A firm that hires robotics sets to schools and clubs needs a small tracked robot with its own handheld radio remote. Pupils steer it by thumb, write programs for it and want to see how it works. They drive it into walls, hold it until its tracks stop, and drop it. Between hires, staff repair it with hand tools.

The vehicle runs on AA cells from any shop; the remote charges from USB Type-C. Each takes the firm's programmable 2.4 GHz radio module: 33.9 mm square, 3.3 V, two rows of twelve pins at 2 mm pitch, rows 30 mm apart. Pupils can add a micro servo on top (body 22.8 × 12.2 mm, screws 28.4 mm apart). Besides steering, the remote has eight key inputs.

The maker is a small workshop for educational kits. Two people assemble by hand, and tooling must pay for itself within 3,000 sets.

| Target | Value |
|---|---|
| Volume | 1,000 sets a year |
| Price to the firm | at most €180, of which tooling €15 |
| Vehicle | within 200 × 120 × 100 mm |
| Remote | within 130 × 80 × 50 mm |
| Mass of the set | at most 700 g |
| Speed, fresh cells | at least 0.2 m/s under load |
| Mobility | 20° ramp; turns on the spot |
| Ground clearance | at least 7 mm |
| Vehicle supply | 9 V nominal, 5 W average, 2 h a set of cells |
| Remote | 8 h a charge |
| Hand on top | 20 N anywhere |
| Track held still | 1 minute without damage |
| Radio link lost | stopped within 0.5 s |
| Fall from a 0.7 m desk | repaired within 30 minutes |
| Use | dry rooms, 10 to 30 °C |

**Design reasoning**

**Decisions**

1. **What the tracks must push.** I take 0.5 kg, or 4.9 N, for the vehicle.
   - The ramp needs 4.9 × sin 20° = 1.7 N, or 0.84 N a track.
   - To turn on the spot, the tracks scrub sideways over the 58 mm between the outer road axles. At a friction of 0.7 that takes 0.7 × 4.9 × 58 / 4 = 50 N mm. Over 87 mm between track centres, this is 0.57 N a track.
   - With the track's pitch line at 15.65 mm radius, the sprocket needs 13 mN m for the ramp and 9 mN m for the turn.

2. **Two motors, lengthwise.** Turning on the spot needs tracks that run opposite ways, so each has its own 130-size brushed motor. End to end across the vehicle, the motors would take 2 × (27 + 9.5) = 73 mm, and only 71 mm lies between the tracks. They therefore lie side by side lengthwise, and a crown gear turns the drive through 90°. In open windows the turning gears could catch hair and fingertips, so the gearbox's sides close over them, in clear ABS that still shows them.

3. **A ratio of 58:1.** An 8-tooth pinion drives a 38-tooth crown, and two 12-to-42 stages follow: 38/8 × 3.5² = 58.2.
   - At 12,300 rpm the sprocket turns at 211 rpm, or 0.35 m/s free. At 0.25 A of the 0.8 A stall current, about 0.24 m/s remains.
   - After losses the sprocket gets about 26 mN m at that current, and 90 mN m at stall.
   - One stage fewer would leave about 26 / 3.5 = 7 mN m, too little for the ramp. One more would give 0.10 m/s.
   - The last 42-tooth wheel is only an idler. It carries the drive forward to a 12-tooth output pinion.

4. **Teeth and shafts that survive a held track.** At stall the output pinion's teeth carry 90 / 3 = 30 N. The idler passes the same force through a mesh only 4.3 mm wide, so the stress is 30 / (4.3 × 0.5 × 0.35) = 40 MPa, against a yield stress of about 65 MPa for acetal. In driving, the idler's teeth bend both ways at only 40 × 26 / 90 = 12 MPa.
   - Each output shaft is a 3 mm stainless hexagon in two brass eyelets. Its sprocket overhangs the outer one by 20.6 mm. A pull of 9.6 N bends it to 9.6 × 20.6 / 2.8 = 71 MPa; it yields at about 240 MPa.
   - The outer eyelet carries up to 44 N, or 44 / (3.2 × 3.46) = 4 MPa.
   - Each motor has a resettable fuse that holds 0.3 A and trips at 0.6 A, against the 0.7 A that a stalled motor draws after the drops in cells, bridge and fuse.

5. **Endless tracks.** A strip hooked end to end needs a simpler mould, but its joints can open in a pupil's hands. I mould each track in one piece, in 85 Shore A rubber. Its 58 links have a pitch of 6.14 mm when fitted, and the 16-tooth sprocket has 6.15 mm.
   - The loop is moulded 3.5 mm short, for an estimated 1.9 N of tension. At the rated pull of 26 / 15.65 = 1.7 N, half of this pull, 0.85 N, keeps the slack run tight.
   - The gearbox slides 1.2 mm forward in slots to take up set, so no separate tensioner is needed.

6. **One bent sheet carries every axle.** A moulded tub would need the largest mould of all, and a flat plate would need a bracket for each axle end. I bend 1.5 mm aluminium: skirts go down for the road axles, lugs go up for the idler axle, and a nose carries the lamps. In steel, its 17 cm³ would weigh about 90 g more and could take the set past 700 g. The skirts end 8.4 mm above the ground.

7. **Cells in two layers.** Six AA cells give 9 V. In one layer they would take about 90 mm of length instead of 45, and the vehicle about 217 mm. The three-by-two holder stands behind the motors. Two stops, the rear posts and the idler lugs locate it, and foam squeezed by 30% holds it between floor and deck.

8. **A clear deck that staff can replace.** It is laser-cut 3 mm PETG, which shows the gears and needs no mould. Acrylic bends less, but can crack in a fall and leave sharp edges, so the side plates and remote plates are PETG too. Polycarbonate is tougher still, but its laser-cut edges scorch, and milling would round the corners that servo, tabs and nuts need square.
   - On 32 mm posts it clears the tracks by 2.5 mm. At 105 mm it is 2 mm wider than the tracks.
   - Two posts beside the gearbox hold up the front. Without them, a hand at a front corner would press 64 mm ahead of the posts. One side would then take 1.23 times the load, on 35 mm of width beside the lead window: 1.23 × 20 × 64 / (35 × 3² / 6) = 30 MPa.
   - With them, the hand presses 30 mm ahead. One side takes 1.15 times the load, on 44 mm of width beside the lead port: 1.15 × 20 × 30 / (44 × 3² / 6) = 10 MPa.

9. **Boards and leads within reach.** The L298 driver and the radio carrier stand on the deck, in heat-set inserts, so that no nut hangs over the cells. The radio module runs the program itself. Pull-downs hold the driver's inputs low when it is silent. Battery and motor leads pass through openings in the deck, with loops that let it tilt. Side plates shield the cells and the leads beside them from the tracks.

10. **A remote without moulds.** The price leaves €45,000 for tooling, and the running gear and gearbox already need thirteen moulds. The remote is therefore a circuit board between laser-cut plates, with keys cemented from acrylic layers. Two bought thumbsticks steer, one for each track. Four buttons and a cross key give the eight inputs. A pin 0.2 mm under the cross key stops opposite switches, which travel 0.3 mm, from closing together.

**Making**

- Chassis, heat sink and battery tray: laser-cut and bent 5052 aluminium. The chassis's axle holes are drilled in a jig after bending, so that they line up.
- Deck, side plates and remote plates: laser-cut PETG, with no tooling. Keys: laser-cut acrylic, likewise.
- Wheels, hub caps and housings: moulded ABS, clear for the gearbox's two sides, with draft and thin, even walls. Gears: moulded acetal. One spur gear serves in four places, which saves a mould.
- Tracks: rubber pressed round a core, inside four slides.
- Shafts, axles, eyelets and cross-key pin: sawn or turned from bar.
- Driver, carrier and remote boards: etched FR4, soldered.
- Bought: motors, radios, thumbsticks, switches, connectors, posts, screws, cell holder and remote battery.

**Assembly**

1. Clinch the stops into the chassis, then fit the posts and the switch.
2. Press in the eyelets, stack the gears on their fixed shafts, close the housing with four screws and snap in the motors.
3. Bolt the gearbox down. Fit lamps, axles, wheels and sprockets, stretch the tracks on, and set their tension.
4. Lay in the cells, pass the motor and battery leads up through the finished deck, fix it with six screws, and connect the leads.
5. Build the remote from its board outwards, close the cover, and plug in the battery last.

To change the cells, staff undo the six deck screws, pull off the lamp plugs, tilt the deck and lift out the holder.

**Check against the brief**

| Target | Verdict |
|---|---|
| Price, tooling | not costed; laser-cut flat pieces, the mould-free remote and the shared spur gear serve it, but PETG, clear ABS and the posts beside the gearbox add to it, and the guard on the driver board and the servo's supply will add more. Parts, hand assembly and the thirteen moulds must be costed before release |
| Vehicle size | met: 173 × 105 × about 84 mm, over the leads |
| Remote size | met: 116 × about 74 × 42 mm, over the overhanging radio carrier and tilted sticks |
| Mass | to be weighed: 585 g budgeted, perhaps 660 g once all pieces are weighed, and some 10 g more for the guard and servo supply; a deck 1 mm thicker would add about 20 g |
| Speed | met by calculation: 0.24 m/s |
| Ramp, turning | met by calculation: 13 and 9 mN m against 26 |
| Clearance | met: 8.4 mm |
| Supply, running time | 9 V met; 5 W missed in steady driving: 9 × 0.6 = 5.4 W. 2 h to be tested: 1.2 Ah / 0.6 A = 2 h leaves no margin. The draw must fall, for instance by feeding the boards from a switching regulator too |
| Remote's charge | met by calculation: 1.5 Ah / 0.08 A = 19 h |
| Hand on top | to be tested: 10 MPa at a front corner, but the deck's edges, 2.5 mm above the tracks, can still bend down onto them, and PETG bends half as much again as acrylic. Their sag has to be worked out, and the deck thickened if it passes 2.5 mm. The heat sink stands on the bridge's legs, so its guard must carry the hand |
| Held track | to be tested: 0.7 A is little above the fuse's trip current, and at 90 / 15.65 = 5.8 N of pull the track's slack run loosens: half of it, 2.9 N, exceeds the 1.9 N of tension. The loop must be moulded shorter, and a current cut-off on the driver board worked out |
| Lost link | to be tested; it depends on the radio's program, which needs a timeout that pupils can't remove |
| Fall, repair | to be tested, as are runs into walls |
| Radio, USB, keys | met in layout; the 3.3 V regulators and the charger are not modelled and have to be laid out. So has a way to load pupils' programs, as the USB socket only charges |
| Servo | opening, screw holes and room below met: a usual body hangs 16 mm down, and the gearbox's top, slid fully forward, stays 17.7 − 10.8 − 6.1 = 0.8 mm behind it. With the opening 1.5 mm further back, they would overlap by 0.7 mm. The visor in front of the output pinions reaches under the body, 54 − 16 − 36.3 = 1.7 mm below it. Supply missed: the servo's lead has no socket, only solder pads on the radio carrier, and the 5 V regulator can spare 0.5 − 0.2 = 0.3 A, while a stalled micro servo draws about 0.7 A. The carrier needs a three-pin header, fed from the cells by a switching 5 V regulator of its own; a linear one would shed (9 − 5) × 0.7 = 2.8 W. The regulator's place, its lead from the cells and its share of their 5 W have to be worked out |
| Dry rooms, 10 to 30 °C | to be tested; near 30 °C the motor fuse has little left above 0.25 A; with the cut-off, a larger one can replace it |

Weak spots still open: a blow on a sprocket can bend its overhung shaft, which needs a bumper or a proven change within the 30 minutes; and the running gear has no seals, so hair and grit get in, and staff need a way to clear them behind the pressed-on hub caps.

One other can hurt a pupil: the bridge's heat sink and the 5 V regulator's tab stand open. At about 22 K/W the sink reaches 30 + 1.1 × 22 = 54 °C in driving. With both tracks held and the fuses still closed, the bridge loses about 2 × 0.7 × 2 = 2.8 W, and the sink heads for 30 + 2.8 × 22 = 92 °C. The tab, at about 50 K/W, reaches 30 + (9 − 5) × 0.2 × 50 = 70 °C. One vented guard must keep fingers off both; the temperatures of bridge and regulator under it have to be tested. Only 1.3 mm is free between the sink and the radio module, too little for a wall, so the radio carrier's place, the way of the leads beside the sink and the vents have to be worked out with it.

The model that follows has none of the changes named above yet. They, the costing and the tests hold up its release; those to the radio carrier must be in before carriers are ordered.

design.py (build123d, millimetres) builds the pieces and their assembly, and ends with product, the parts list, where each made piece names the folder of its shop programs. Its other words: bodies: what moves as one, the first standing still; joins: how the copies of a body hold; joints: a tree, each at 0 in the pose drawn; couples: gears, screws, belts and cables; followers: pushed along until they touch; rolls: how it runs on the floor; cables: drawn only; order: each copy with the way it comes from, and how far; show: about six seconds of the product at work; along: threaded on before the wire is fixed; beside: lies by the product; yearly: how many are made in a year; spec: the ratings, loads, sizes and flows of such a product; drives: what moves each axis. Part 1 of 3:

FILE: design.py
"""Radio-controlled tankbot with its handheld remote.

X runs across the vehicle, Y from the deck's front edge to the tail, Z up from the floor.
"""
import math

from build123d import *


SIDES = (1, -1)  # the +X side first
BASE = (Align.CENTER, Align.CENTER, Align.MIN)
HANG = (Align.CENTER, Align.CENTER, Align.MAX)
DRAFT, BOSS_DRAFT = 0.6, 1
M3_CLEAR, M3_CLOSE, M2_CLEAR = 3.4, 3.2, 2.4

# Running gear
AXIS_Z = 31  # sprockets, idlers and all gearbox shafts
SPROCKET_Y, IDLER_Y = 22, 148
ROAD_YS = [60.5 + 29 * k for k in range(3)]
TRACK_X, TRACK_W, TRACK_LINKS = 43.5, 16, 58
BAND_T, GROUSER_H, GROUSER_W, GROUSER_L, GROUSER_STEP = 1.2, 1.2, 2.4, 11, 0.5
TRACK_GRIP = 0.55  # the loop is moulded this far inside the treads, 3.5 mm short; at 85 Shore A that is 1.9 N of tension
CLEAT, CLEAT_H, CLEAT_OUT = (2.2, 2.8), 0.4, 3.7
WINDOW_L, WINDOW_W = 3, 3.8
GUIDE_L, GUIDE_W, GUIDE_H, GUIDE_GAP = 3.6, 1.4, 1.4, 4.4
NOTCH_L, NOTCH_W = 1, 2.6
WHEEL_W, RIDGE_W, RIM_T, WEB_T = 10, 3.6, 1.1, 1.4
BIG_TREAD_D, BIG_RIM_D = 30.1, 27
ROAD_TREAD_D, ROAD_RIM_D, ROAD_BACK_R, RIB_T = 21, 17.6, 2, 1
ROAD_Z = GROUSER_H + BAND_T - TRACK_GRIP + ROAD_TREAD_D / 2
SLEEVE_D, SLEEVE_X, HUB_D, HUB_OUT = 5.6, 30.2, 7.2, 5.6
AXLE_D, AXLE_BORE, AXLE_HOLE = 3, 3.2, 3.15
CAP_D, CAP_L, CAP_X = 4.6, 3.8, 46.4
STUB_D, STUB_L, KNURL_GRIP = 2, 3.2, 0.02  # knurled ends of axles and shafts
LEAD_IN = 0.3
SPROCKET_TEETH, TOOTH_R, TOOTH_T = 16, 17, 2.4
CRANK_R, CRANK_D, CRANK_HOLE, CRANK_H = 6.5, 5, 2.6, 3.6

# Chassis
SHEET_T, BEND_R = 1.5, 1.5
FLOOR_Z, CHASSIS_X = 19, 30  # upper face of the floor, outer face of the skirts
NOSE_Y, NOSE_ANGLE, NOSE_L = 19.8, 42, 25
EAR_X, EAR_L = 32.5, 9
LAMP_X, LAMP_BACK, LAMP_HOLE, LAMP_PROUD = 28.2, 4.4, 5.1, 3
SKIRT_YS, SKIRT_Z = (52, 124.5), 8.4
TAIL_YS, TAIL_Z, CORNER_R = (128, 155), 36, 2  # idler lugs, which also keep the cell holder sideways
RELIEF_X, RELIEF_W = 26, 2
STOP_X, STOP_D, STOP_L = 20, 4.2, 12  # two self-clinching standoffs in front of the cell holder
TAKE_UP = 1.2  # the gearbox slides this far forward in its slots to tension the tracks
SWITCH_Y, SWITCH_HOLES, SWITCH_SLOT, SWITCH_THROW = 144, 20.6, (7.2, 4.8), 2.3  # for a C&K 1101 slide switch with ears

# Deck
POSTS_AT, POST_AF = ((26.5, 30), (23.5, 64), (23.5, 143)), 5.5  # the first pair holds up the deck's front, beside the gearbox
POST_L = 32
DECK_Z, DECK_T = FLOOR_Z + POST_L, 3
DECK_L, DECK_W, DECK_NOSE_W, DECK_SWEEP, DECK_R = 173, 105, 69, 34, 13
SERVO_AT, SERVO_CUT, SERVO_HOLES = (-4.2, 10.8), (23, 12.4), 28.4
PORT_AT, PORT_CUT = (-0.5, 26.5), (8, 11)
PLATE_X, PLATE_Y, PLATE_L, PLATE_H = 32, 94.7, 59.4, 26
TAB_L, TAB_PLAY, NUT_DROP, PLATE_SCREW_L = 13.4, 0.4, 10, 20  # the nut lies well under the track's top run
INSERT_D = 3  # heat-set M2 inserts for the boards, so that no metal stands out over the cells
WIRE_HOLE, WIRE_WINDOW_AT, WIRE_WINDOW = 5.5, (0, 65.5), (28, 25)  # under the two boards

# Gearbox. Its own axes: X back from the output shaft, Y up, Z out from the middle wall.
MODULE, PRESSURE, SHIFT, ADDENDUM, DEDENDUM, ROOT_ROUND, BACKLASH = 0.5, 20, 0.4, 0.9, 1.25, 0.27, 0.04
MOTOR_TEETH, CROWN_TEETH, PINION_TEETH, WHEEL_TEETH = 8, 38, 12, 42
MID = MODULE * (PINION_TEETH + WHEEL_TEETH) / 2
CROWN = 2 * MID
SHAFT_D, SHAFT_BORE, SHAFT_SEAT, SHAFT_IN, SHAFT_L = 3, 3.08, 3.05, 0.9, 21
HEX_AF, HEX_IN, HEX_L, HEX_GRIP = 3, 1.2, 49, 0.04  # 3 mm hexagon, 100 mm from tip to tip
CLIP_AT, CLIP_D, CLIP_T, GROOVE_D, GROOVE_W = 5.7, 6, 0.6, 2.3, 0.65  # DIN 6799 E-clip 2.3
FACE_W, SPUR_L, FINAL_W, GEAR_RIM_R, END_PLAY = 1.8, 7.1, 4.5, 8.4, 0.1
CROWN_AT, CROWN_DISC, CROWN_TOOTH, CROWN_L, CROWN_RING = 4, 1.5, (1, 1.1), 7.6, (9.3, 10.5)
FIRST_AT, CROWN_PINION_L, CROWN_SLEEVE_D = 7.3, 5.7, 5.1
SECOND_AT, FINAL_AT = CROWN_AT + CROWN_L + END_PLAY, FIRST_AT + SPUR_L + END_PLAY
OUTPUT_AT, OUTPUT_END, OUTPUT_SLEEVE_D, OUTPUT_SLEEVE_L = CLIP_AT + GROOVE_W, 19.2, 4.9, 5
OUTPUT_L = OUTPUT_END - OUTPUT_AT
EYELET_D, EYELET_BORE, EYELET_L, FLANGE_D, FLANGE_T, SEAT_GRIP = 4.6, 3.55, 3.2, 6, 0.4, 0.04
BOX_H, BOX_W, WALL, MIDDLE_T = 2 * (AXIS_Z - FLOOR_Z), 21, 1.6, 1.5
WAIST_W, WAIST_XS, ROOF_END = 17.5, (32, 35.5), 55
WINDOW_END, WINDOW_OUT, STRIP_W = 33.5, 17, 3.3
COLUMN_D, COLUMN_XS, COLUMN_Y = 7.4, (0.8, 39.7), 8.1
SPIGOT_D, SPIGOT_L, SCREW_BORE, PILOT_D, PILOT_END = 5, 1.6, 3.1, 2.2, 14.6
BOSS_D, BOSS_OUT, BEARING_BOSS_D, SIGHT_D = 5.4, 23.4, 7.2, 2
THRUST_D, GEAR_ROOM_R = 4.8, 11
ROOF_Y, VISOR_RS = 11.1, (3.9, 5.3)  # they close the gearbox above its wheels and in front of its output pinions
LUG_X, LUG_OUT, LUG_W, LUG_T = 20, 25.5, 10, 2
MOTOR_OUT, MOTOR_X, SEAT_T, SEAT_H, SEAT_HOLE = 8.25, 44.5, 1.8, 8, 6.05
MOTOR_D, MOTOR_FLAT, MOTOR_L, CAN_L, MOTOR_SHAFT_D, MOTOR_SHAFT_L = 20, 15, 25, 20, 2, 9.5  # 130 size
MOTOR_PINION_L, MOTOR_PINION_AT, MOTOR_ADDENDUM = 4.5, 4.8, 0.85
ARM_H, HOOK = 8, 0.6
GEAR_RATIO = CROWN_TEETH / MOTOR_TEETH * (WHEEL_TEETH / PINION_TEETH) ** 2

# Battery: six AA cells, three by two
CELL_D, CELL_L, BAY_D, CELL_PITCH = 14.3, 50.3, 14.6, 14.7  # IEC 60086 LR6
HOLDER, HOLDER_END, HOLDER_Y, HOLDER_PLAY = (56.6, 45.4, 29.2), 1.3, 116.9, 0.2  # between its two stops and the rear posts
HOLDER_FRONT, HOLDER_BACK = HOLDER_Y - HOLDER[1] / 2, HOLDER_Y + HOLDER[1] / 2
FOAM_W, FOAM_T = 22, 2
HOLDER_Z = FLOOR_Z + POST_L / 2  # between two foam pads, each squeezed by 30%

# Circuit boards, each about its own middle
PCB_T, GRID, PIN_HOLE, FINE_HOLE, PCB_SCREW_HOLE, SPACER_L = 1.6, 2.54, 1, 0.8, 2.2, 3.5
PCB_Z = DECK_Z + DECK_T + SPACER_L
DRIVER_AT, DRIVER_SIZE, DRIVER_HOLES = (0, 71), (41, 40), (36, 35)
CHIP_Y, CHIP_ROWS, CHIP_LIFT, CHIP_TAB_T, CHIP_SCREW_Z = 17.2, (9.58, 4.5), 4.5, 1.6, 19.2  # Multiwatt 15, from the back of its tab
TERMINAL_PITCH, TERMINAL_D, TERMINAL_H, TERMINAL_WIRE_Z, TERMINAL_HOLE = 5, 7.5, 10, 3.2, 1.3
SUPPLY_TERMINAL = (0, -15.8, 0)
MOTOR_TERMINALS = [(16.2 * s, -1, 90 * s) for s in SIDES]
INPUT_SOCKETS, INPUT_PITCH, INPUT_BODY, INPUT_H = [(11.5 * s, -18.1, 90 - 90 * s) for s in SIDES], 2.5, (7.5, 3.8, 6), 8.1
REGULATOR_Y, REGULATOR_BACK, REGULATOR_LIFT, REGULATOR_TAB_T, REGULATOR_HOLE = 2.9, 3.15, 2.5, 1.3, 1.1  # TO-220, from its row of legs
RED_LEDS, GREEN_LEDS = ([(6.2 * s, y, 0) for s in SIDES] for y in (-8.4, -1.9))
SINK_T, SINK_W, SINK_H, SINK_DEPTH, SINK_Z, SINK_SLOT = 1.2, 23, 17.5, 11, 4.5, (6.6, 3.4)
CARRIER_AT, CARRIER_SIZE, CARRIER_HOLES = (2.75, 117.5), (44.5, 39), (39, 33)
RADIO_X, RADIO_SIZE, RADIO_ROW, RADIO_PINS_X, SOCKET_H, RADIO_LIFT = 0.75, 33.9, 15, -4.2, 4.6, 7
ROW_X, ROW_Y, ROW_PINS = -4.5, 7 * GRID, 10
END_X = 19.7
SIGNAL_PADS = [(END_X, GRID * k) for k in (0.5, 1.5, 3.5, 4.5)]
SUPPLY_PADS = [(-END_X, GRID * k) for k in (1.5, 2.5)]
CARRIER_NETS = [[*[f"IO{k}" for k in range(11, 19)], "+3V3", "VIN"], ["IO10", "LAMP_L", "GND", "IO7", "IO6", "IO5", "IO4", "IO3", "LAMP_R", "GND"]]  # front and rear row
LAMP_PINS = [CARRIER_NETS[1].index(net) for net in ("LAMP_R", "LAMP_L")]

# Remote, about its own middle
REMOTE_AT, REMOTE_TURN = (120, 75.5), -5.6
REMOTE_SIZE, COVER_SIZE, REMOTE_R, REMOTE_POSTS, PANEL_T = (62, 116), (60, 115), 10, (48, 100), 2
LIPO, LIPO_AT, LIPO_TAPE_T = (52, 50, 5), (2.5, 0), 0.4  # a 505050 pouch and 2 mm for its protection board
TRAY, TRAY_T, TRAY_DEPTH, TRAY_SLOPE, TRAY_LIP = (61, 54), 0.8, 6, 60, (51, 6.5)
TRAY_FLANGES, TRAY_R = (56, 108), 4
LINER = (57, 52, 0.15)  # keeps the pouch off the tray, and leaves it 9 % to swell
FEET, FOOT_D, FOOT_H = (38, 86), 10, 7
BASE_Z = FOOT_H + TRAY_T
LEAD_NOTCH_Y, LEAD_NOTCH = 21, (6, 7)  # for the battery's leads
REMOTE_SPACER_L, REMOTE_POST_L, REMOTE_POST_D = 2, 18, 5
REMOTE_PCB_Z = BASE_Z + PANEL_T + REMOTE_SPACER_L
REMOTE_TOP = REMOTE_PCB_Z + PCB_T
COVER_Z = REMOTE_TOP + REMOTE_POST_L
SPARE_HOLES = [(-REMOTE_POSTS[0] / 2, 28 * s) for s in SIDES]
STICKS, STICK_HOLE, STICK_PIVOT, STICK_TILT = [(17, -17.2, 0), (17, 17.2, 180)], 21.4, 9.5, 23
GIMBAL_W, GIMBAL_H, GIMBAL_FOOT, POT_AT, LEVER_D, LEVER_FLAT, LEVER_L = 16, 12, 2, 8.73, 4, 3, 11
FRAME_LEGS, FRAME_HOLE, CLICK_LEGS, CLICK_AT, CLICK_HOLE = (12.65, 10), 1.5, (6.5, 4.5), 8, 1.2  # Alps RKJXV pattern
DOME_R, DOME_WALL, NECK_D, LEVER_GRIP = 13.2, 1.2, 8, 0.04
THUMB_D, THUMB_RIM, THUMB_Z = 19, 0.8, 16.4
CROSS_AT, BUTTONS_AT, KEY_RING = (-2, -41), (-2, 38), 9.2
TACT_W, TACT_BODY_H, TACT_H, TACT_TRAVEL, TACT_PINS, TACT_HOLE = 12, 3.6, 11.5, 0.3, (12.5, 5), 1.3
LAYER_T, KEY_PLAY, KEY_HOLE = 3, 0.3, 2.2
CROSS_TOP, CROSS_FLANGE, CROSS_HOLES = (22, 7), (26, 10), 7
PIVOT_D, PIVOT_TIP_R, PIVOT_SHANK_D, PIVOT_GAP, CROSS_TILT = 2.8, 1.2, 1.2, 0.2, 1.3  # the centre pin under the cross key
BUTTON_D, BUTTON_FLANGE_D = 8.5, 10.6
HEADER_H = 5.5
REMOTE_CARRIER_X = -6 * GRID + ROW_X
PLUG_AT, PLUG_WAYS, PLUG_PITCH, PLUG_Z = (-24.5, 29, -90), 3, 2, 2.4  # JST PH battery socket at the open edge
USB_BODY, USB_MOUTH = (8.94, 6.8, 3.16), (8.34, 2.56)  # USB Type-C charging socket, under the radio carrier
USB_AT = ((USB_BODY[1] - REMOTE_SIZE[0]) / 2, 0, -90)

# Leads
LEAD_D, THIN_LEAD_D, TWIST, LEAD_BEND = 1.3, 1, 14, 4.1


def row(count, pitch, x=0, y=0):
    """Pin places along X, about (x, y)."""
    return [(x + pitch * (k - (count - 1) / 2), y) for k in range(count)]


def corners(size, x=0, y=0):
    """The four corners of a rectangle about (x, y)."""
    return [(x + i * size[0] / 2, y + j * size[1] / 2) for i in SIDES for j in SIDES]


def placed(points, x, y, turn=0):
    """Points of a part that stands at (x, y), turned about Z."""
    c, s = math.cos(math.radians(turn)), math.sin(math.radians(turn))
    return [(x + c * u - s * v, y + s * u + c * v) for u, v in points]


def section(*points):
    """Half section (radius, height) of a round piece; a third number rounds that corner."""
    with BuildSketch(Plane.XZ) as sketch:
        Polygon(*[point[:2] for point in points], align=None)
        for x, y, radius in [point for point in points if len(point) == 3]:
            fillet(sketch.vertices().sort_by_distance((x, y))[0], radius)
    return sketch.sketch


def discs(d, z, points=((0, 0),)):
    """Circles at the height z."""
    with BuildSketch(Plane.XY.offset(z)) as sketch:
        with Locations(*points):
            Circle(d / 2)
    return sketch.sketch


def patch(x0, x1, y0, y1, z):
    """A rectangle at the height z."""
    with BuildSketch(Plane.XY.offset(z)) as sketch:
        with Locations(((x0 + x1) / 2, (y0 + y1) / 2)):
            Rectangle(abs(x1 - x0), abs(y1 - y0))
    return sketch.sketch


def hexagon(af, z=0):
    """A hexagon at the height z, with a flat toward +Y."""
    with BuildSketch(Plane.XY.offset(z)) as sketch:
        RegularPolygon(af / 2, 6, major_radius=False)
    return sketch.sketch


# ---------------------------------------------------------------- chassis and deck

FLAT_X = CHASSIS_X - SHEET_T - BEND_R  # where the side bends begin
NOSE_SETBACK = BEND_R * math.tan(math.radians(NOSE_ANGLE / 2))
NOSE_WAY = Vector(0, -math.cos(math.radians(NOSE_ANGLE)), math.sin(math.radians(NOSE_ANGLE)))
NOSE = Plane((0, NOSE_Y, FLOOR_Z), x_dir=(1, 0, 0), z_dir=(0, NOSE_WAY.Z, -NOSE_WAY.Y))  # its inner face; -Y runs to the tip
LUG_Y = SPROCKET_Y + LUG_X
STOPS = row(2, 2 * STOP_X, y=HOLDER_FRONT - HOLDER_PLAY - STOP_D / 2)


def floor_outline():
    """The flat floor of the chassis, with its bend reliefs."""
    half = [(CHASSIS_X, NOSE_Y + NOSE_SETBACK), (CHASSIS_X, SKIRT_YS[0] - RELIEF_W), (RELIEF_X, SKIRT_YS[0] - RELIEF_W), (RELIEF_X, SKIRT_YS[0]),
            (FLAT_X, SKIRT_YS[0]), (FLAT_X, SKIRT_YS[1]), (RELIEF_X, SKIRT_YS[1]), (RELIEF_X, TAIL_YS[0]), (FLAT_X, TAIL_YS[0]), (FLAT_X, TAIL_YS[1])]
    with BuildSketch() as sketch:
        Polygon(*half, *[(-x, y) for x, y in half[::-1]], align=None)
        with Locations((0, SWITCH_Y)):
            Rectangle(*SWITCH_SLOT, mode=Mode.SUBTRACT)
        with Locations(*row(2, SWITCH_HOLES, y=SWITCH_Y)):
            Circle(M2_CLEAR / 2, mode=Mode.SUBTRACT)
        with Locations(*row(2, 2 * LUG_OUT, y=LUG_Y - TAKE_UP / 2)):
            SlotCenterToCenter(TAKE_UP, M3_CLEAR, rotation=90, mode=Mode.SUBTRACT)
    return sketch.sketch


def nose_outline():
    """The nose with its two lamp ears, from the bend to the tip along -Y."""
    with BuildSketch() as sketch:
        with Locations((0, -NOSE_SETBACK)):
            Rectangle(2 * CHASSIS_X, NOSE_L - NOSE_SETBACK, align=(Align.CENTER, Align.MAX))
        with Locations((0, EAR_L / 2 - NOSE_L)):
            Rectangle(2 * EAR_X, EAR_L)
        fillet(sketch.vertices().group_by(Axis.Y)[0], CORNER_R)
        with Locations(*row(2, 2 * LAMP_X, y=LAMP_BACK - NOSE_L)):
            Circle(LAMP_HOLE / 2, mode=Mode.SUBTRACT)
    return sketch.sketch


POSTS = [(s * x, y) for s in SIDES for x, y in POSTS_AT]
AXLES = [(y, ROAD_Z) for y in ROAD_YS] + [(IDLER_Y, AXIS_Z)]


def make_chassis():
    under = FLOOR_Z - SHEET_T
    with BuildPart() as chassis:
        extrude(Plane.XY.offset(under) * floor_outline(), SHEET_T)
        # nose
        with BuildSketch(Plane.XZ.offset(-NOSE_Y - NOSE_SETBACK)):
            with Locations((0, FLOOR_Z - SHEET_T / 2)):
                Rectangle(2 * CHASSIS_X, SHEET_T)
        revolve(axis=Axis((0, NOSE_Y + NOSE_SETBACK, FLOOR_Z + BEND_R), (-1, 0, 0)), revolution_arc=NOSE_ANGLE)
        extrude(NOSE * nose_outline(), -SHEET_T)
        # skirts down for the road axles, lugs up for the idler axle
        for (y0, y1), bend_z, end_z, way in ((SKIRT_YS, under - BEND_R, SKIRT_Z, 1), (TAIL_YS, FLOOR_Z + BEND_R, TAIL_Z, -1)):
            for s in SIDES:
                with BuildSketch(Plane.YZ.offset(s * FLAT_X)):
                    with Locations(((y0 + y1) / 2, FLOOR_Z - SHEET_T / 2)):
                        Rectangle(y1 - y0, SHEET_T)
                revolve(axis=Axis((s * FLAT_X, 0, bend_z), (0, s * way, 0)), revolution_arc=90)
                with BuildSketch(Plane.YZ.offset(s * CHASSIS_X)) as flange:
                    with Locations(((y0 + y1) / 2, (bend_z + end_z) / 2)):
                        Rectangle(y1 - y0, abs(end_z - bend_z))
                    fillet(flange.vertices().group_by(Axis.Y)[min(way, 0)], CORNER_R)
                extrude(amount=-s * SHEET_T)
        extrude(discs(M3_CLEAR, under, POSTS), SHEET_T, mode=Mode.SUBTRACT)
        extrude(discs(STOP_D, under, STOPS), SHEET_T, mode=Mode.SUBTRACT)
        with BuildSketch(Plane.YZ):
            with Locations(*AXLES):
                Circle(AXLE_HOLE / 2)
        extrude(amount=CHASSIS_X, both=True, mode=Mode.SUBTRACT)
    return chassis.part


BOARD_MOUNTS = corners(DRIVER_HOLES, *DRIVER_AT) + corners(CARRIER_HOLES, *CARRIER_AT)
CARRIER_ROWS = [row(ROW_PINS, GRID, ROW_X, s * ROW_Y) for s in (-1, 1)]
LAMP_WIRES_AT = [(CARRIER_AT[0] + CARRIER_ROWS[1][k][0] + GRID / 2, CARRIER_AT[1] + ROW_Y + 2) for k in LAMP_PINS]


def make_deck():
    x, n = DECK_W / 2, DECK_NOSE_W / 2
    with BuildPart() as deck:
        with BuildSketch() as plan:
            with BuildLine():
                Polyline((x, DECK_SWEEP), (x, DECK_L), (-x, DECK_L), (-x, DECK_SWEEP))
                for s in SIDES:
                    TangentArc((s * x, DECK_SWEEP), (s * n, 0), tangent=(0, -1))
                Line((-n, 0), (n, 0))
            make_face()
            fillet(plan.vertices().group_by(Axis.Y)[-1], DECK_R)
            # seat for a micro servo, and the port for the plus lead
            with Locations(SERVO_AT):
                Rectangle(*SERVO_CUT, mode=Mode.SUBTRACT)
            with Locations(*row(2, SERVO_HOLES, *SERVO_AT)):
                Circle(PCB_SCREW_HOLE / 2, mode=Mode.SUBTRACT)
            with Locations(PORT_AT):
                RectangleRounded(*PORT_CUT, 0.5, mode=Mode.SUBTRACT)
            # slots for the side plates' tabs
            with Locations(*corners((2 * PLATE_X, PLATE_L - TAB_L), 0, PLATE_Y)):
                Rectangle(DECK_T + TAB_PLAY, TAB_L + TAB_PLAY, mode=Mode.SUBTRACT)
            with Locations(*POSTS, *row(2, 2 * PLATE_X, y=PLATE_Y)):
                Circle(M3_CLEAR / 2, mode=Mode.SUBTRACT)
            with Locations(*BOARD_MOUNTS):
                Circle(INSERT_D / 2, mode=Mode.SUBTRACT)
            # ways for the leads
            with Locations(*LAMP_WIRES_AT):
                Circle(WIRE_HOLE / 2, mode=Mode.SUBTRACT)
            with Locations(WIRE_WINDOW_AT):
                RectangleRounded(*WIRE_WINDOW, 4, mode=Mode.SUBTRACT)
        extrude(amount=DECK_T, dir=(0, 0, 1))
    return deck.part


def make_side_plate():
    """Shields the cell holder and the leads from the track. It hangs from the deck by two tabs and a nut in a T-slot."""
    with BuildPart() as plate:
        with BuildSketch() as outline:
            Rectangle(PLATE_L, PLATE_H, align=(Align.CENTER, Align.MAX))
            fillet(outline.vertices().group_by(Axis.Y)[0], 3)
            with Locations(*row(2, PLATE_L - TAB_L, y=DECK_T / 2)):
                Rectangle(TAB_L, DECK_T)
            Rectangle(M3_CLEAR, PLATE_SCREW_L - DECK_T + 1, align=(Align.CENTER, Align.MAX), mode=Mode.SUBTRACT)
            with Locations((0, -NUT_DROP)):
                Rectangle(5.8, 4.3, align=(Align.CENTER, Align.MAX), mode=Mode.SUBTRACT)  # ISO 10511 M3
        extrude(amount=DECK_T)
    return plate.part


# ---------------------------------------------------------------- wheels and tracks
# A wheel's origin is the middle of its ridge; +Z points away from the vehicle.

SLEEVE_END = SLEEVE_X - TRACK_X
RIM_DRAFT, ROOT_R = 0.15, 0.5


def tread(tread_d, rim_d):
    """Outside of a wheel, from the top of its ridge to the rim's edge."""
    r, ridge = rim_d / 2, tread_d / 2
    return [(ridge, 0), (ridge - 0.02, RIDGE_W / 2 - 0.2, 0.6), (r, RIDGE_W / 2), (r - RIM_DRAFT, WHEEL_W / 2, 0.4)]


def mirrored(points):
    """The same corners below z = 0, in the opposite order."""
    return [(x, -z, *radius) for x, z, *radius in points[::-1] if z]


def disc_wheel_section(middle):
    """Ridge, rim and central web of the idler and the sprocket, round the corners of a hub."""
    inside = BIG_RIM_D / 2 - RIM_T - RIM_DRAFT
    half = [*tread(BIG_TREAD_D, BIG_RIM_D), (inside, WHEEL_W / 2), (inside - RIM_DRAFT, WEB_T / 2, ROOT_R)]
    return section(*half, *middle, *mirrored(half))


def plain_hub(web):
    """Bearing for the 3 mm axle with a recess for the cap, from the outer face of a web at that height round to its inner face."""
    bore, recess, floor = AXLE_BORE / 2, CAP_D / 2 + 0.2, CAP_X - TRACK_X - 0.15
    return [(HUB_D / 2 + 0.1, web + WEB_T / 2, ROOT_R), (HUB_D / 2, HUB_OUT, 0.3), (recess + 0.03, HUB_OUT), (recess, floor), (bore + 0.03, floor), (bore, 0),
            (bore + 0.12, SLEEVE_END + LEAD_IN), (bore + 0.12 + LEAD_IN, SLEEVE_END), (SLEEVE_D / 2 - 0.05, SLEEVE_END), (SLEEVE_D / 2 + 0.1, web - WEB_T / 2, ROOT_R)]


def make_road_wheel():
    """A cup, closed toward the vehicle, with three ribs."""
    outside, floor, inside = tread(ROAD_TREAD_D, ROAD_RIM_D), WEB_T - WHEEL_W / 2, ROAD_RIM_D / 2 - RIM_T - RIM_DRAFT
    with BuildPart() as wheel:
        revolve(section(*outside, (inside, WHEEL_W / 2), (inside - RIM_DRAFT, floor, ROAD_BACK_R - RIM_T), *plain_hub(floor - WEB_T / 2),
                        (outside[-1][0], -WHEEL_W / 2, ROAD_BACK_R), *mirrored(outside[:-1])), Axis.Z)
        with BuildSketch(Plane.XY.offset(RIDGE_W / 2)):
            with PolarLocations((HUB_D / 2 + inside) / 2, 3):
                Rectangle(inside - HUB_D / 2 + 0.6, RIB_T)
        extrude(amount=floor - 0.2 - RIDGE_W / 2, taper=-DRAFT)
    return wheel.part


def make_idler():
    with BuildPart() as wheel:
        revolve(disc_wheel_section(plain_hub(0)), Axis.Z)
        with PolarLocations(8, 3, 70):
            Cylinder(1.6, WEB_T, mode=Mode.SUBTRACT)
    return wheel.part


SOCKET_END, SOCKET_START = HEX_IN + HEX_L - STUB_L - TRACK_X, -3


def make_sprocket():
    mouth, floor, r, bore = SLEEVE_END + 2, SOCKET_END + STUB_L + 0.2, SLEEVE_D / 2, (STUB_D - KNURL_GRIP) / 2
    with BuildPart() as boss:
        revolve(section((0, 0), (CRANK_D / 2 + 0.7, 0), (CRANK_D / 2 + 0.7, WEB_T / 2), (CRANK_D / 2, WEB_T / 2, ROOT_R), (CRANK_D / 2 - 0.05, CRANK_H, 0.3), (0, CRANK_H)), Axis.Z)
    with BuildPart() as wheel:
        revolve(disc_wheel_section([(r + 0.15, WEB_T / 2, ROOT_R), (r - 0.15, floor + 0.9, 0.9), (0, floor + 0.9), (0, mouth), (r, mouth), (r + 0.15, -WEB_T / 2, ROOT_R)]), Axis.Z)
        with BuildSketch():
            with PolarLocations(0, SPROCKET_TEETH):
                Polygon((BIG_TREAD_D / 2 - 1, -1.3), (BIG_TREAD_D / 2 + 0.5, -1.25), (TOOTH_R - 0.4, -0.8), (TOOTH_R, -0.4),
                        (TOOTH_R, 0.4), (TOOTH_R - 0.4, 0.8), (BIG_TREAD_D / 2 + 0.5, 1.25), (BIG_TREAD_D / 2 - 1, 1.3), align=None)
        extrude(amount=TOOTH_T / 2, both=True)
        # two crank-pin bosses
        pins = placed(row(2, 2 * CRANK_R), 0, 0, 35)
        with Locations(*pins):
            add(boss.part)
        extrude(discs(CRANK_HOLE, CRANK_H, pins), -CRANK_H - WEB_T / 2, taper=DRAFT, mode=Mode.SUBTRACT)
        # socket with a round lead-in: the shaft's 3 mm hexagon drives, and its knurled end holds the sprocket on
        extrude(hexagon(HEX_AF - HEX_GRIP, SOCKET_START), SOCKET_END - SOCKET_START, mode=Mode.SUBTRACT)
        revolve(section((0, mouth), (1.95, mouth), (1.8, SOCKET_START), (1.3, SOCKET_START + 0.5), (bore + 0.2, SOCKET_END), (bore, SOCKET_END + LEAD_IN), (bore, floor), (0, floor)),
                Axis.Z, mode=Mode.SUBTRACT)
    return wheel.part


AXLE_TIP = CAP_X + STUB_L
AXLE_END = [(STUB_D / 2 - LEAD_IN, AXLE_TIP), (STUB_D / 2, AXLE_TIP - LEAD_IN), (STUB_D / 2, CAP_X), (AXLE_D / 2 - 0.1, CAP_X), (AXLE_D / 2, CAP_X - LEAD_IN)]


def make_axle():
    half = [(0, AXLE_TIP), *AXLE_END]
    with BuildPart() as axle:
        revolve(section(*half, *mirrored(half)), Axis.Z)
    return axle.part


def make_hub_cap():
    """Pressed on the axle's knurled end, so that each wheel turns on its own."""
    bore = (STUB_D - KNURL_GRIP) / 2
    with BuildPart() as cap:
        revolve(section((bore + 0.2, 0), (CAP_D / 2, 0), (CAP_D / 2 - 0.05, CAP_L - 0.3), (CAP_D / 2 - 0.35, CAP_L), (bore + 0.2, CAP_L), (bore, CAP_L - 0.3), (bore, 0.3)), Axis.Z)
    return cap.part


# The track's pitch line, about the sprocket: from its top back to the idler, under the road wheels and up again.
TRACK_WHEELS = [(Vector(y - SPROCKET_Y, z - AXIS_Z), (d + BAND_T) / 2) for y, z, d in (
    (SPROCKET_Y, AXIS_Z, BIG_TREAD_D), (IDLER_Y, AXIS_Z, BIG_TREAD_D), (ROAD_YS[-1], ROAD_Z, ROAD_TREAD_D), (ROAD_YS[0], ROAD_Z, ROAD_TREAD_D))]


def track_line(offset=0):
    """Straights and arcs of the track, at a distance outside its pitch line."""
    pairs = list(zip(TRACK_WHEELS, TRACK_WHEELS[1:] + TRACK_WHEELS[:1]))
    normals = [(b - a).normalized().rotate(Axis.Z, math.degrees(math.acos((ra - rb) / (b - a).length))) for (a, ra), (b, rb) in pairs]
    edges = []
    for ((a, ra), (b, rb)), n, following in zip(pairs, normals, normals[1:] + normals[:1]):
        start, end = a + n * (ra + offset), b + n * (rb + offset)
        edges += [Edge.make_line(start, end), Edge.make_tangent_arc(end, end - start, b + following * (rb + offset))]
    return edges


def track_places(phase):
    """One place for each link: X along the track, Y out of it."""
    edges = track_line()
    pitch, places = sum(e.length for e in edges) / TRACK_LINKS, []
    for k in range(TRACK_LINKS):
        s = (k + phase) * pitch
        for edge in edges:
            if s <= edge.length:
                break
            s -= edge.length
        places.append(Plane(edge @ (s / edge.length), x_dir=edge % (s / edge.length), z_dir=(0, 0, 1)).location * Pos(Y=-TRACK_GRIP))
    return places


def make_track():
    joints, links = track_places(0), track_places(0.5)
    with BuildPart() as track:
        with BuildSketch():
            add(Face(Wire(track_line(BAND_T / 2 - TRACK_GRIP))))
            add(Face(Wire(track_line(-BAND_T / 2 - TRACK_GRIP))), mode=Mode.SUBTRACT)
            with Locations(*links):
                Trapezoid(GROUSER_W, BAND_T / 2 + GROUSER_H, 80, align=(Align.CENTER, Align.MIN))
        extrude(amount=TRACK_W / 2, dir=(0, 0, 1), both=True)
        # each grouser steps down at its ends, and a low cleat stands on each side of a window
        with Locations(*[place * Pos(0, BAND_T / 2 + GROUSER_H, s * TRACK_W / 2) for place in links for s in SIDES]):
            Box(GROUSER_W, 2 * GROUSER_STEP, TRACK_W - GROUSER_L, mode=Mode.SUBTRACT)
        with BuildSketch(*[Plane.XY.offset(s * CLEAT_OUT - CLEAT[1] / 2) for s in SIDES]):
            with Locations(*joints):
                Trapezoid(CLEAT[0], BAND_T / 2 + CLEAT_H, 70, align=(Align.CENTER, Align.MIN))
        extrude(amount=CLEAT[1], dir=(0, 0, 1))
        # two rows of guide lugs straddle the wheels' ridges
        with BuildSketch(Plane.XY.offset(GUIDE_GAP / 2), Plane.XY.offset(-GUIDE_GAP / 2 - GUIDE_W)):
            with Locations(*links):
                Trapezoid(GUIDE_L, BAND_T / 2 + GUIDE_H, 78, rotation=180, align=(Align.CENTER, Align.MIN))
        extrude(amount=GUIDE_W, dir=(0, 0, 1))
        # windows for the sprocket's teeth, and notches between the links
        with Locations(*joints):
            Box(WINDOW_L, 2 * BAND_T, WINDOW_W, mode=Mode.SUBTRACT)
        with Locations(*[place * Pos(Z=s * TRACK_W / 2) for place in joints for s in SIDES]):
            Box(NOTCH_L, 2 * BAND_T, 2 * NOTCH_W, mode=Mode.SUBTRACT)
    return track.part


# ---------------------------------------------------------------- gearbox

def half_tooth(teeth, shift, r):
    """Half the angle that an involute tooth takes at the radius r, without backlash."""
    alpha = math.radians(PRESSURE)
    at = math.acos(min(MODULE * teeth / 2 * math.cos(alpha) / r, 1))
    return (math.pi / 2 + 2 * shift * math.tan(alpha)) / teeth + math.tan(alpha) - alpha - math.tan(at) + at


def gear(teeth, z=0, addendum=ADDENDUM):
    """Involute gear with round roots at the height z. A wheel has a tooth on +X, a pinion a gap."""
    pinion = teeth <= PINION_TEETH
    shift, pitch = SHIFT if pinion else -SHIFT, MODULE * teeth / 2
    tip, root = pitch + MODULE * (shift + addendum), pitch + MODULE * (shift - DEDENDUM)
    foot = max(root + ROOT_ROUND, pitch * math.cos(math.radians(PRESSURE)))

    def point(k, r, side):
        angle = 2 * math.pi * (k + pinion / 2) / teeth + side * (half_tooth(teeth, shift, r) - BACKLASH / 2 / pitch)
        return r * math.cos(angle), r * math.sin(angle)

    edges = []
    for k in range(teeth):
        for side in SIDES:
            edges.append(Edge.make_three_point_arc(*[point(k, r, side) for r in (foot, (foot + tip) / 2, tip)]))
        edges += [Edge.make_line(point(k, tip, -1), point(k, tip, 1)), Edge.make_three_point_arc(point(k, foot, 1), point(k + 0.5, root, 0), point(k + 1, foot, -1))]
    with BuildSketch(Plane.XY.offset(z)) as sketch:
        add(Face(Wire(edges)))
    return sketch.sketch


def bore_section(d, length, lead=0.2):
    """A bore with a lead-in at each end."""
    return section((0, 0), (d / 2 + lead, 0), (d / 2, lead), (d / 2, length - lead), (d / 2 + lead, length), (0, length))


def make_spur_gear():
    """42 teeth and 12 teeth in one; it runs loose on its shaft."""
    with BuildPart() as spur:
        extrude(gear(WHEEL_TEETH), FACE_W, dir=(0, 0, 1))
        extrude(gear(PINION_TEETH), SPUR_L, dir=(0, 0, 1))
        revolve(section((4.4, FACE_W), (4.6, FACE_W - 0.3), (GEAR_RIM_R - 0.2, FACE_W - 0.3), (GEAR_RIM_R, FACE_W)), Axis.Z, mode=Mode.SUBTRACT)
        revolve(bore_section(SHAFT_BORE, SPUR_L), Axis.Z, mode=Mode.SUBTRACT)
    return spur.part


def crown_tooth_section(r, height):
    """A crown tooth at the radius r: the rack that the motor pinion rolls on there."""
    rolling = r * MOTOR_TEETH / CROWN_TEETH
    lean = math.tan(math.acos(MODULE * MOTOR_TEETH / 2 * math.cos(math.radians(PRESSURE)) / rolling))
    gap = rolling * (math.pi / MOTOR_TEETH - half_tooth(MOTOR_TEETH, SHIFT, rolling)) - BACKLASH
    half = [(gap + (MOTOR_OUT - CROWN_AT - z - rolling) * lean, z) for z in (CROWN_DISC, CROWN_DISC + height)]
    with BuildSketch(Plane.YZ.offset(r)) as sketch:
        Polygon(*half, *[(-y, z) for y, z in half[::-1]], align=None)
    return sketch.sketch


def make_crown_gear():
    with BuildPart() as tooth:
        loft([crown_tooth_section(r, height) for r, height in zip(CROWN_RING, CROWN_TOOTH)], ruled=True)
    with BuildPart() as crown:
        Cylinder(CROWN_RING[1] + 0.05, CROWN_DISC, align=BASE)
        with PolarLocations(0, CROWN_TEETH):
            add(tooth.part)
        extrude(gear(PINION_TEETH), CROWN_PINION_L, dir=(0, 0, 1))
        extrude(discs(CROWN_SLEEVE_D, CROWN_PINION_L), CROWN_L - CROWN_PINION_L, taper=BOSS_DRAFT)
        revolve(bore_section(SHAFT_BORE, CROWN_L), Axis.Z, mode=Mode.SUBTRACT)
    return crown.part


def make_final_gear():
    """An idler between the second gear and the output pinion; it runs loose on its shaft, either way round."""
    web, hub = (FINAL_W - WEB_T) / 2, BOSS_D / 2
    with BuildPart() as final:
        extrude(gear(WHEEL_TEETH), FINAL_W, dir=(0, 0, 1))
        for face, floor in ((0, web), (FINAL_W, FINAL_W - web)):
            revolve(section((hub, face), (hub + 0.1, floor, ROOT_R), (GEAR_RIM_R - 0.1, floor, ROOT_R), (GEAR_RIM_R, face)), Axis.Z, mode=Mode.SUBTRACT)
        revolve(bore_section(SHAFT_BORE, FINAL_W), Axis.Z, mode=Mode.SUBTRACT)
    return final.part


def make_output_pinion():
    with BuildPart() as pinion:
        extrude(discs(OUTPUT_SLEEVE_D, OUTPUT_SLEEVE_L), -OUTPUT_SLEEVE_L, taper=BOSS_DRAFT)
        extrude(gear(PINION_TEETH, OUTPUT_SLEEVE_L), OUTPUT_L - OUTPUT_SLEEVE_L, dir=(0, 0, 1))
        # the hexagon grips under the teeth, and opens toward the sleeve's end
        extrude(hexagon(HEX_AF - HEX_GRIP), OUTPUT_L, mode=Mode.SUBTRACT)
        loft([hexagon(HEX_AF + 3 * HEX_GRIP), hexagon(HEX_AF - HEX_GRIP, OUTPUT_SLEEVE_L)], mode=Mode.SUBTRACT)
    return pinion.part


def make_motor_pinion():
    """Pressed on the knurl of the motor's shaft."""
    with BuildPart() as pinion:
        extrude(gear(MOTOR_TEETH, addendum=MOTOR_ADDENDUM), MOTOR_PINION_L, dir=(0, 0, 1))
        revolve(bore_section(MOTOR_SHAFT_D - KNURL_GRIP, MOTOR_PINION_L, 0.15), Axis.Z, mode=Mode.SUBTRACT)
    return pinion.part


def make_gear_shaft():
    with BuildPart() as shaft:
        Cylinder(SHAFT_D / 2, SHAFT_L, align=BASE)
        chamfer(shaft.edges().filter_by(GeomType.CIRCLE), LEAD_IN)
    return shaft.part


HEX_CHAMFER, GROOVE_AT = [(1.3, 0), (1.8, 0.5)], CLIP_AT - HEX_IN
HEX_END = [(STUB_D / 2 - LEAD_IN, 0), (STUB_D / 2, LEAD_IN), (STUB_D / 2, STUB_L), *[(r, STUB_L + z) for r, z in HEX_CHAMFER]]  # from the tip


def make_output_shaft():
    """An E-clip beside the pinion keeps it between its eyelets."""
    with BuildPart() as shaft:
        extrude(hexagon(HEX_AF), HEX_L)
        revolve(section((0, 0), *HEX_CHAMFER, *[(r, HEX_L - z) for r, z in HEX_END[::-1]], (0, HEX_L)), Axis.Z, mode=Mode.INTERSECT)
        revolve(section((GROOVE_D / 2, GROOVE_AT), (HEX_AF, GROOVE_AT), (HEX_AF, GROOVE_AT + GROOVE_W), (GROOVE_D / 2, GROOVE_AT + GROOVE_W)), Axis.Z, mode=Mode.SUBTRACT)
    return shaft.part


EYELET_OUTSIDE = [(EYELET_D / 2 - LEAD_IN, -EYELET_L), (EYELET_D / 2, 2 * LEAD_IN - EYELET_L), (EYELET_D / 2, 0), (FLANGE_D / 2, 0), (FLANGE_D / 2, FLANGE_T)]


def make_eyelet():
    """Plain bearing for the corners of the hexagon shaft. Its flange stands on z = 0."""
    bore = EYELET_BORE / 2
    with BuildPart() as eyelet:
        revolve(section((bore, -EYELET_L), *EYELET_OUTSIDE, (bore + LEAD_IN, FLANGE_T), (bore, FLANGE_T - LEAD_IN)), Axis.Z)
    return eyelet.part


COLUMNS = [(x, s * COLUMN_Y) for x in COLUMN_XS for s in SIDES]
GEAR_SHAFTS = [(MID, 0), (CROWN, 0)]
INNER_EYELET, OUTER_EYELET = CLIP_AT - FLANGE_T - 0.3, OUTPUT_END + FLANGE_T + END_PLAY
EYELET_SEAT = EYELET_D - SEAT_GRIP
INNER_THRUSTS = [FIRST_AT - END_PLAY, CROWN_AT - END_PLAY / 2]  # the faces that the gears of each shaft run between
OUTER_THRUSTS = [FINAL_AT + FINAL_W + END_PLAY, SECOND_AT + SPUR_L + END_PLAY]
SHAFT_END = SHAFT_IN + SHAFT_L + 0.2
HOOK_X = MOTOR_X + CAN_L + 0.1


def box_outline(z, arm):
    """Side view of the gearbox; with arm, it runs on beside the motor."""
    front = COLUMN_XS[0] - COLUMN_D / 2 - 0.2
    with BuildSketch(Plane.XY.offset(z)) as sketch:
        with Locations((front, 0)):
            Rectangle(ROOF_END - front, BOX_H, align=(Align.MIN, Align.CENTER))
        fillet(sketch.vertices().group_by(Axis.X)[0], BOX_H / 2 - COLUMN_Y)
        Circle(BEARING_BOSS_D / 2 + 0.6)
        if arm:
            Rectangle(MOTOR_X + MOTOR_L, ARM_H, align=(Align.MIN, Align.CENTER))
    return sketch.sketch


def beyond_wall(inset):
    """Plan of all that lies outside the side wall, or outside a face so far within it."""
    with BuildSketch(Plane.XZ) as sketch:
        Polygon((-20, BOX_W - inset), (WAIST_XS[0] - inset / 2, BOX_W - inset), (WAIST_XS[1] - inset / 2, WAIST_W - inset), (100, WAIST_W - inset), (100, 50), (-20, 50), align=None)
    return sketch.sketch


def make_shaft_seat(floor, mouth):
    """The hole for one end of a gear shaft, with draft and a lead-in."""
    r, lead = SHAFT_SEAT / 2 + abs(mouth - floor) * math.tan(math.radians(DRAFT)), math.copysign(LEAD_IN, mouth - floor)
    with BuildPart() as seat:
        revolve(section((0, floor), (SHAFT_SEAT / 2, floor), (r, mouth - lead), (r + LEAD_IN, mouth), (0, mouth)), Axis.Z)
    return seat.part


def side_housing(bores):
    """One side of the gearbox, open toward the middle wall; bores is the half section of its four screw holes."""
    rim, inside, room_h = MIDDLE_T / 2, BOX_W - WALL, BOX_H / 2 - 1.5
    with BuildPart() as rooms:
        extrude(patch(-10, MOTOR_X - SEAT_T, -room_h, room_h, 0), BOX_W, taper=DRAFT)
        extrude(patch(-10, COLUMN_XS[0], -BOX_H, BOX_H, 0), BOX_W, taper=DRAFT)
        extrude(patch(-10, WINDOW_END, -BOX_H, BOX_H, 0), WINDOW_OUT, taper=DRAFT)
        extrude(discs(2 * GEAR_ROOM_R, inside, GEAR_SHAFTS[:1]), WINDOW_OUT - inside, taper=-DRAFT)
        extrude(patch(MOTOR_X - 0.08, 90, -MOTOR_D / 2 - 0.3, MOTOR_D / 2 + 0.3, 0), BOX_W, taper=DRAFT)
        extrude(patch(COLUMN_XS[1], MOTOR_X + 1, -SEAT_H / 2 - 0.2, SEAT_H / 2 + 0.2, 0), MOTOR_OUT, taper=DRAFT)
        with Locations((MOTOR_X - 1, 0, MOTOR_OUT)):
            Cylinder(SEAT_HOLE / 2, 4, rotation=(0, 90, 0))
        extrude(beyond_wall(WALL), 30, both=True, mode=Mode.SUBTRACT)
    with BuildPart() as visor:
        revolve(section((VISOR_RS[0], BOX_W), (VISOR_RS[1], BOX_W), (VISOR_RS[1] - 0.2, rim), (VISOR_RS[0] + 0.2, rim)), Axis.Z)
        extrude(patch(COLUMN_XS[0], BOX_W, -BOX_W, BOX_W, 0), 2 * BOX_W, mode=Mode.SUBTRACT)
    with BuildPart() as bore:
        revolve(bores, Axis.Z)
    seats = [make_shaft_seat(SHAFT_END, thrust) for thrust in OUTER_THRUSTS]
    with BuildPart() as housing:
        extrude(box_outline(BOX_W, arm=True), rim - BOX_W, taper=DRAFT)
        add(rooms.part, mode=Mode.SUBTRACT)
        # roof and visor keep hair and fingertips out of the gears
        extrude(patch(COLUMN_XS[0], WINDOW_END + 1.5, ROOF_Y, ROOF_Y + WALL, BOX_W), STRIP_W + 0.2 - BOX_W, taper=DRAFT)
        add(visor.part)
        extrude(beyond_wall(0), 30, both=True, mode=Mode.SUBTRACT)
        # screw columns
        extrude(discs(COLUMN_D, inside, COLUMNS[:2]), rim - inside, taper=DRAFT)
        extrude(discs(COLUMN_D - 0.1, WAIST_W - 0.5, COLUMNS[2:]), rim + 0.5 - WAIST_W, taper=DRAFT)
        # bearing bosses
        extrude(discs(BEARING_BOSS_D, BOX_W), BOSS_OUT - BOX_W, taper=3)
        extrude(discs(BOSS_D + 0.6, BOX_W, GEAR_SHAFTS), BOSS_OUT - BOX_W, taper=3)
        extrude(discs(FLANGE_D + 0.2, OUTER_EYELET), inside - OUTER_EYELET, mode=Mode.SUBTRACT)
        revolve(section((0, OUTER_EYELET), (EYELET_SEAT / 2 + LEAD_IN, OUTER_EYELET), (EYELET_SEAT / 2, OUTER_EYELET + LEAD_IN), (EYELET_SEAT / 2, BOSS_OUT), (0, BOSS_OUT)),
                Axis.Z, mode=Mode.SUBTRACT)
        # seats for the gear shafts, whose ends show through two small holes
        for at, thrust, seat in zip(GEAR_SHAFTS, OUTER_THRUSTS, seats):
            extrude(discs(THRUST_D, inside, [at]), thrust - inside, taper=BOSS_DRAFT)
            with Locations(at):
                add(seat, mode=Mode.SUBTRACT)
        extrude(discs(SIGHT_D, SHAFT_END, GEAR_SHAFTS), BOSS_OUT - SHAFT_END, taper=-3, mode=Mode.SUBTRACT)
        with Locations(*COLUMNS):
            add(bore.part, mode=Mode.SUBTRACT)
        # hook that snaps behind the motor's can
        with BuildSketch(Plane.XZ):
            Polygon((HOOK_X, WAIST_W - WALL), (HOOK_X, MOTOR_OUT + MOTOR_FLAT / 2 - HOOK), (HOOK_X + 0.4, MOTOR_OUT + MOTOR_FLAT / 2 - HOOK), (HOOK_X + 1.8, WAIST_W - WALL), align=None)
        extrude(amount=ARM_H / 2 - 0.5, both=True)
        # mounting lug
        extrude(patch(LUG_X - LUG_W / 2, LUG_X + LUG_W / 2, -BOX_H / 2, LUG_T - BOX_H / 2, BOX_W), LUG_OUT + 3.5 - BOX_W, taper=DRAFT)
        with Locations((LUG_X, -BOX_H / 2, LUG_OUT)):
            Cylinder(M3_CLEAR / 2, 3 * LUG_T, rotation=(90, 0, 0), mode=Mode.SUBTRACT)
    return housing.part


SOCKET = [(0, 0), (SPIGOT_D / 2 + 0.1, 0), (SPIGOT_D / 2 + 0.05, MIDDLE_T / 2 + SPIGOT_L + 0.2)]


def make_right_housing():
    """The screws pass through it."""
    return side_housing(section(*SOCKET, (SCREW_BORE / 2 + 0.19, SOCKET[-1][1]), (SCREW_BORE / 2, BOX_W), (0, BOX_W)))


def make_left_housing():
    """The screws cut their threads in it."""
    with BuildPart() as housing:
        add(side_housing(section(*SOCKET, (PILOT_D / 2 + 0.13, SOCKET[-1][1]), (PILOT_D / 2, PILOT_END), (SCREW_BORE / 2, PILOT_END), (SCREW_BORE / 2 + 0.07, BOX_W), (0, BOX_W))))
        mirror(about=Plane.XY, mode=Mode.REPLACE)
    return housing.part


def make_middle_housing():
    face = MIDDLE_T / 2
    seats = [make_shaft_seat(face, thrust) for thrust in INNER_THRUSTS]
    with BuildPart() as housing:
        extrude(box_outline(0, arm=False), face)
        for s in SIDES:
            extrude(patch(COLUMN_XS[0] + COLUMN_D / 2 + 0.2, WINDOW_END - 0.2, s * (BOX_H / 2 - 1.6), s * (BOX_H / 2 - 0.2), face), STRIP_W - face, taper=BOSS_DRAFT)
        # bearing bosses, spigots for the sides, and the inner half of the motor's seat
        extrude(discs(BEARING_BOSS_D, face), INNER_EYELET - face, taper=BOSS_DRAFT)
        for at, thrust, seat in zip(GEAR_SHAFTS, INNER_THRUSTS, seats):
            extrude(discs(BOSS_D, face, [at]), thrust - face, taper=DRAFT)
            with Locations(at):
                add(seat, mode=Mode.SUBTRACT)
        extrude(discs(SPIGOT_D, face, COLUMNS), SPIGOT_L)
        extrude(patch(MOTOR_X - SEAT_T, MOTOR_X, -SEAT_H / 2, SEAT_H / 2, face), MOTOR_OUT - 0.1 - face, taper=DRAFT)
        with Locations((MOTOR_X - 1, 0, MOTOR_OUT)):
            Cylinder(SEAT_HOLE / 2, 4, rotation=(0, 90, 0), mode=Mode.SUBTRACT)
        revolve(section((0, face), (EYELET_SEAT / 2 - 0.3, face), (EYELET_SEAT / 2, INNER_EYELET - EYELET_L + LEAD_IN), (EYELET_SEAT / 2, INNER_EYELET - LEAD_IN),
                        (EYELET_SEAT / 2 + LEAD_IN, INNER_EYELET), (0, INNER_EYELET)), Axis.Z, mode=Mode.SUBTRACT)
        extrude(discs(SCREW_BORE, 0, COLUMNS), BOX_W, mode=Mode.SUBTRACT)
        mirror(about=Plane.XY)
    return housing.part


# ---------------------------------------------------------------- made parts of the boards

CHIP_PINS = [(GRID / 2 * (k - 7), -CHIP_ROWS[k % 2]) for k in range(15)]
REGULATOR_PINS = row(3, GRID, y=REGULATOR_Y)
RADIO_PINS = [*row(12, 2, RADIO_PINS_X, RADIO_ROW)[::-1], *row(12, 2, RADIO_PINS_X, -RADIO_ROW)]


def make_driver_board():
    with BuildPart() as board:
        with BuildSketch():
            RectangleRounded(*DRIVER_SIZE, 2)
            with Locations(*corners(DRIVER_HOLES)):
                Circle(PCB_SCREW_HOLE / 2, mode=Mode.SUBTRACT)
            with Locations(*placed(row(3, TERMINAL_PITCH), *SUPPLY_TERMINAL), *[p for at in MOTOR_TERMINALS for p in placed(row(2, TERMINAL_PITCH), *at)]):
                Circle(TERMINAL_HOLE / 2, mode=Mode.SUBTRACT)
            with Locations(*placed(CHIP_PINS, 0, CHIP_Y), *[p for at in INPUT_SOCKETS for p in placed(row(2, INPUT_PITCH), *at)],
                           *[p for at in RED_LEDS + GREEN_LEDS for p in placed(row(2, GRID), *at)]):
                Circle(PIN_HOLE / 2, mode=Mode.SUBTRACT)
            with Locations(*REGULATOR_PINS):
                Circle(REGULATOR_HOLE / 2, mode=Mode.SUBTRACT)
        extrude(amount=PCB_T)
    return board.part

def make_radio_carrier():
    with BuildPart() as board:
        with BuildSketch():
            RectangleRounded(*CARRIER_SIZE, 1)
            with Locations(*corners(CARRIER_HOLES)):
                Circle(PCB_SCREW_HOLE / 2, mode=Mode.SUBTRACT)
            with Locations(*CARRIER_ROWS[0], *CARRIER_ROWS[1], *SIGNAL_PADS, *SUPPLY_PADS):
                Circle(PIN_HOLE / 2, mode=Mode.SUBTRACT)
            with Locations(*placed(RADIO_PINS, RADIO_X, 0)):
                Circle(FINE_HOLE / 2, mode=Mode.SUBTRACT)
        extrude(amount=PCB_T)
    return board.part


def make_heat_sink():
    """A channel with two fingers on each side. Its face toward the chip is y = 0."""
    with BuildPart() as sink:
        with BuildSketch() as channel:
            Rectangle(SINK_W, SINK_DEPTH, align=(Align.CENTER, Align.MIN))
            fillet(channel.vertices().group_by(Axis.Y)[0], 2 * SINK_T)
            with Locations((0, SINK_T)):
                RectangleRounded(SINK_W - 2 * SINK_T, 2 * SINK_DEPTH, SINK_T, align=(Align.CENTER, Align.MIN), mode=Mode.SUBTRACT)
        extrude(amount=SINK_H)
        with Locations((0, SINK_DEPTH, SINK_H / 2)):
            Box(2 * SINK_W, 2 * SINK_SLOT[0], SINK_SLOT[1], mode=Mode.SUBTRACT)
        with Locations((0, 0, CHIP_SCREW_Z - SINK_Z)):
            Cylinder(M3_CLOSE / 2, 3 * SINK_T, rotation=(90, 0, 0), mode=Mode.SUBTRACT)
    return sink.part


# ---------------------------------------------------------------- made parts of the remote

AROUND = [(KEY_RING, 0), (0, KEY_RING), (-KEY_RING, 0), (0, -KEY_RING)]
BUTTONS, CROSS_ARMS = placed(AROUND, *BUTTONS_AT), placed(AROUND, *CROSS_AT)
TACTS = [(x, y, 45 + 90 * k) for k, (x, y) in enumerate(BUTTONS + CROSS_ARMS)]
POT_PINS = row(3, 2.5, 0, POT_AT) + placed(row(3, 2.5, 0, POT_AT), 0, 0, -90)
CLICK_PINS, FRAME_PINS = corners(CLICK_LEGS, 0, -CLICK_AT), corners(FRAME_LEGS)
REMOTE_ROWS = [placed(pins, REMOTE_CARRIER_X, 0, 180) for pins in CARRIER_ROWS]
PLUG_PINS = placed(row(PLUG_WAYS, PLUG_PITCH), *PLUG_AT)
TACT_HOLES = [p for at in TACTS for p in placed(corners(TACT_PINS), *at)]
POT_HOLES, CLICK_HOLES, FRAME_HOLES = [[p for at in STICKS for p in placed(pins, *at)] for pins in (POT_PINS, CLICK_PINS, FRAME_PINS)]
CHARGER_X, CHARGER_Y = -7, 14  # the charger takes the board from its edge to here, on both sides of the middle


def spare_pads():
    """The free places of the board's 2.54 mm grid."""
    taken = [(p, room) for places, room in ((POT_HOLES + REMOTE_ROWS[0] + REMOTE_ROWS[1] + PLUG_PINS, 2.3), (TACT_HOLES + CLICK_HOLES + [CROSS_AT], 2.5), (FRAME_HOLES, 2.6),
                                            (corners(REMOTE_POSTS), 4.6)) for p in places]
    inner = [size / 2 - REMOTE_R for size in REMOTE_SIZE]
    return [(x, y) for x, _ in row(24, GRID) for y, _ in row(45, GRID)
            if math.hypot(max(abs(x) - inner[0], 0), max(abs(y) - inner[1], 0)) < REMOTE_R - 1.5 and (x > CHARGER_X or abs(y) > CHARGER_Y)
            and all(math.dist((x, y), p) > room for p, room in taken)]


def remote_outline(size=REMOTE_SIZE):
    with BuildSketch() as sketch:
        RectangleRounded(*size, REMOTE_R)
        with Locations(*corners(REMOTE_POSTS)):
            Circle(M3_CLOSE / 2, mode=Mode.SUBTRACT)
    return sketch.sketch


def cross(span, width):
    with BuildSketch() as sketch:
        Rectangle(span, width)
        Rectangle(width, span)
        fillet(sketch.vertices(), 0.6)
    return sketch.sketch


def make_remote_board():
    """The bare board with the holes of its parts; the spare pads and the charging socket's slots are drilled with its copper."""
    with BuildPart() as board:
        extrude(remote_outline(), PCB_T)
        for d, places in ((TACT_HOLE, TACT_HOLES + [CROSS_AT]), (PIN_HOLE, POT_HOLES + REMOTE_ROWS[0] + REMOTE_ROWS[1]), (CLICK_HOLE, CLICK_HOLES), (FRAME_HOLE, FRAME_HOLES),
                          (FINE_HOLE, PLUG_PINS)):
            extrude(discs(d, 0, places), PCB_T, mode=Mode.SUBTRACT)
    return board.part


def make_remote_base():
    with BuildPart() as base:
        with BuildSketch():
            add(remote_outline())
            with Locations((-REMOTE_SIZE[0] / 2, LEAD_NOTCH_Y)):
                RectangleRounded(2 * LEAD_NOTCH[0], LEAD_NOTCH[1], 2, mode=Mode.SUBTRACT)
        extrude(amount=PANEL_T)
    return base.part


# The tray's bends have an inner radius of one thickness.
TRAY_RUN, TRAY_SETBACK = TRAY_DEPTH / math.tan(math.radians(TRAY_SLOPE)), 1.5 * TRAY_T * math.tan(math.radians(TRAY_SLOPE / 2))
PAN = (TRAY[0] - 4 * TRAY_T, TRAY[1] - 2 * TRAY_SETBACK)  # its floor between the bends
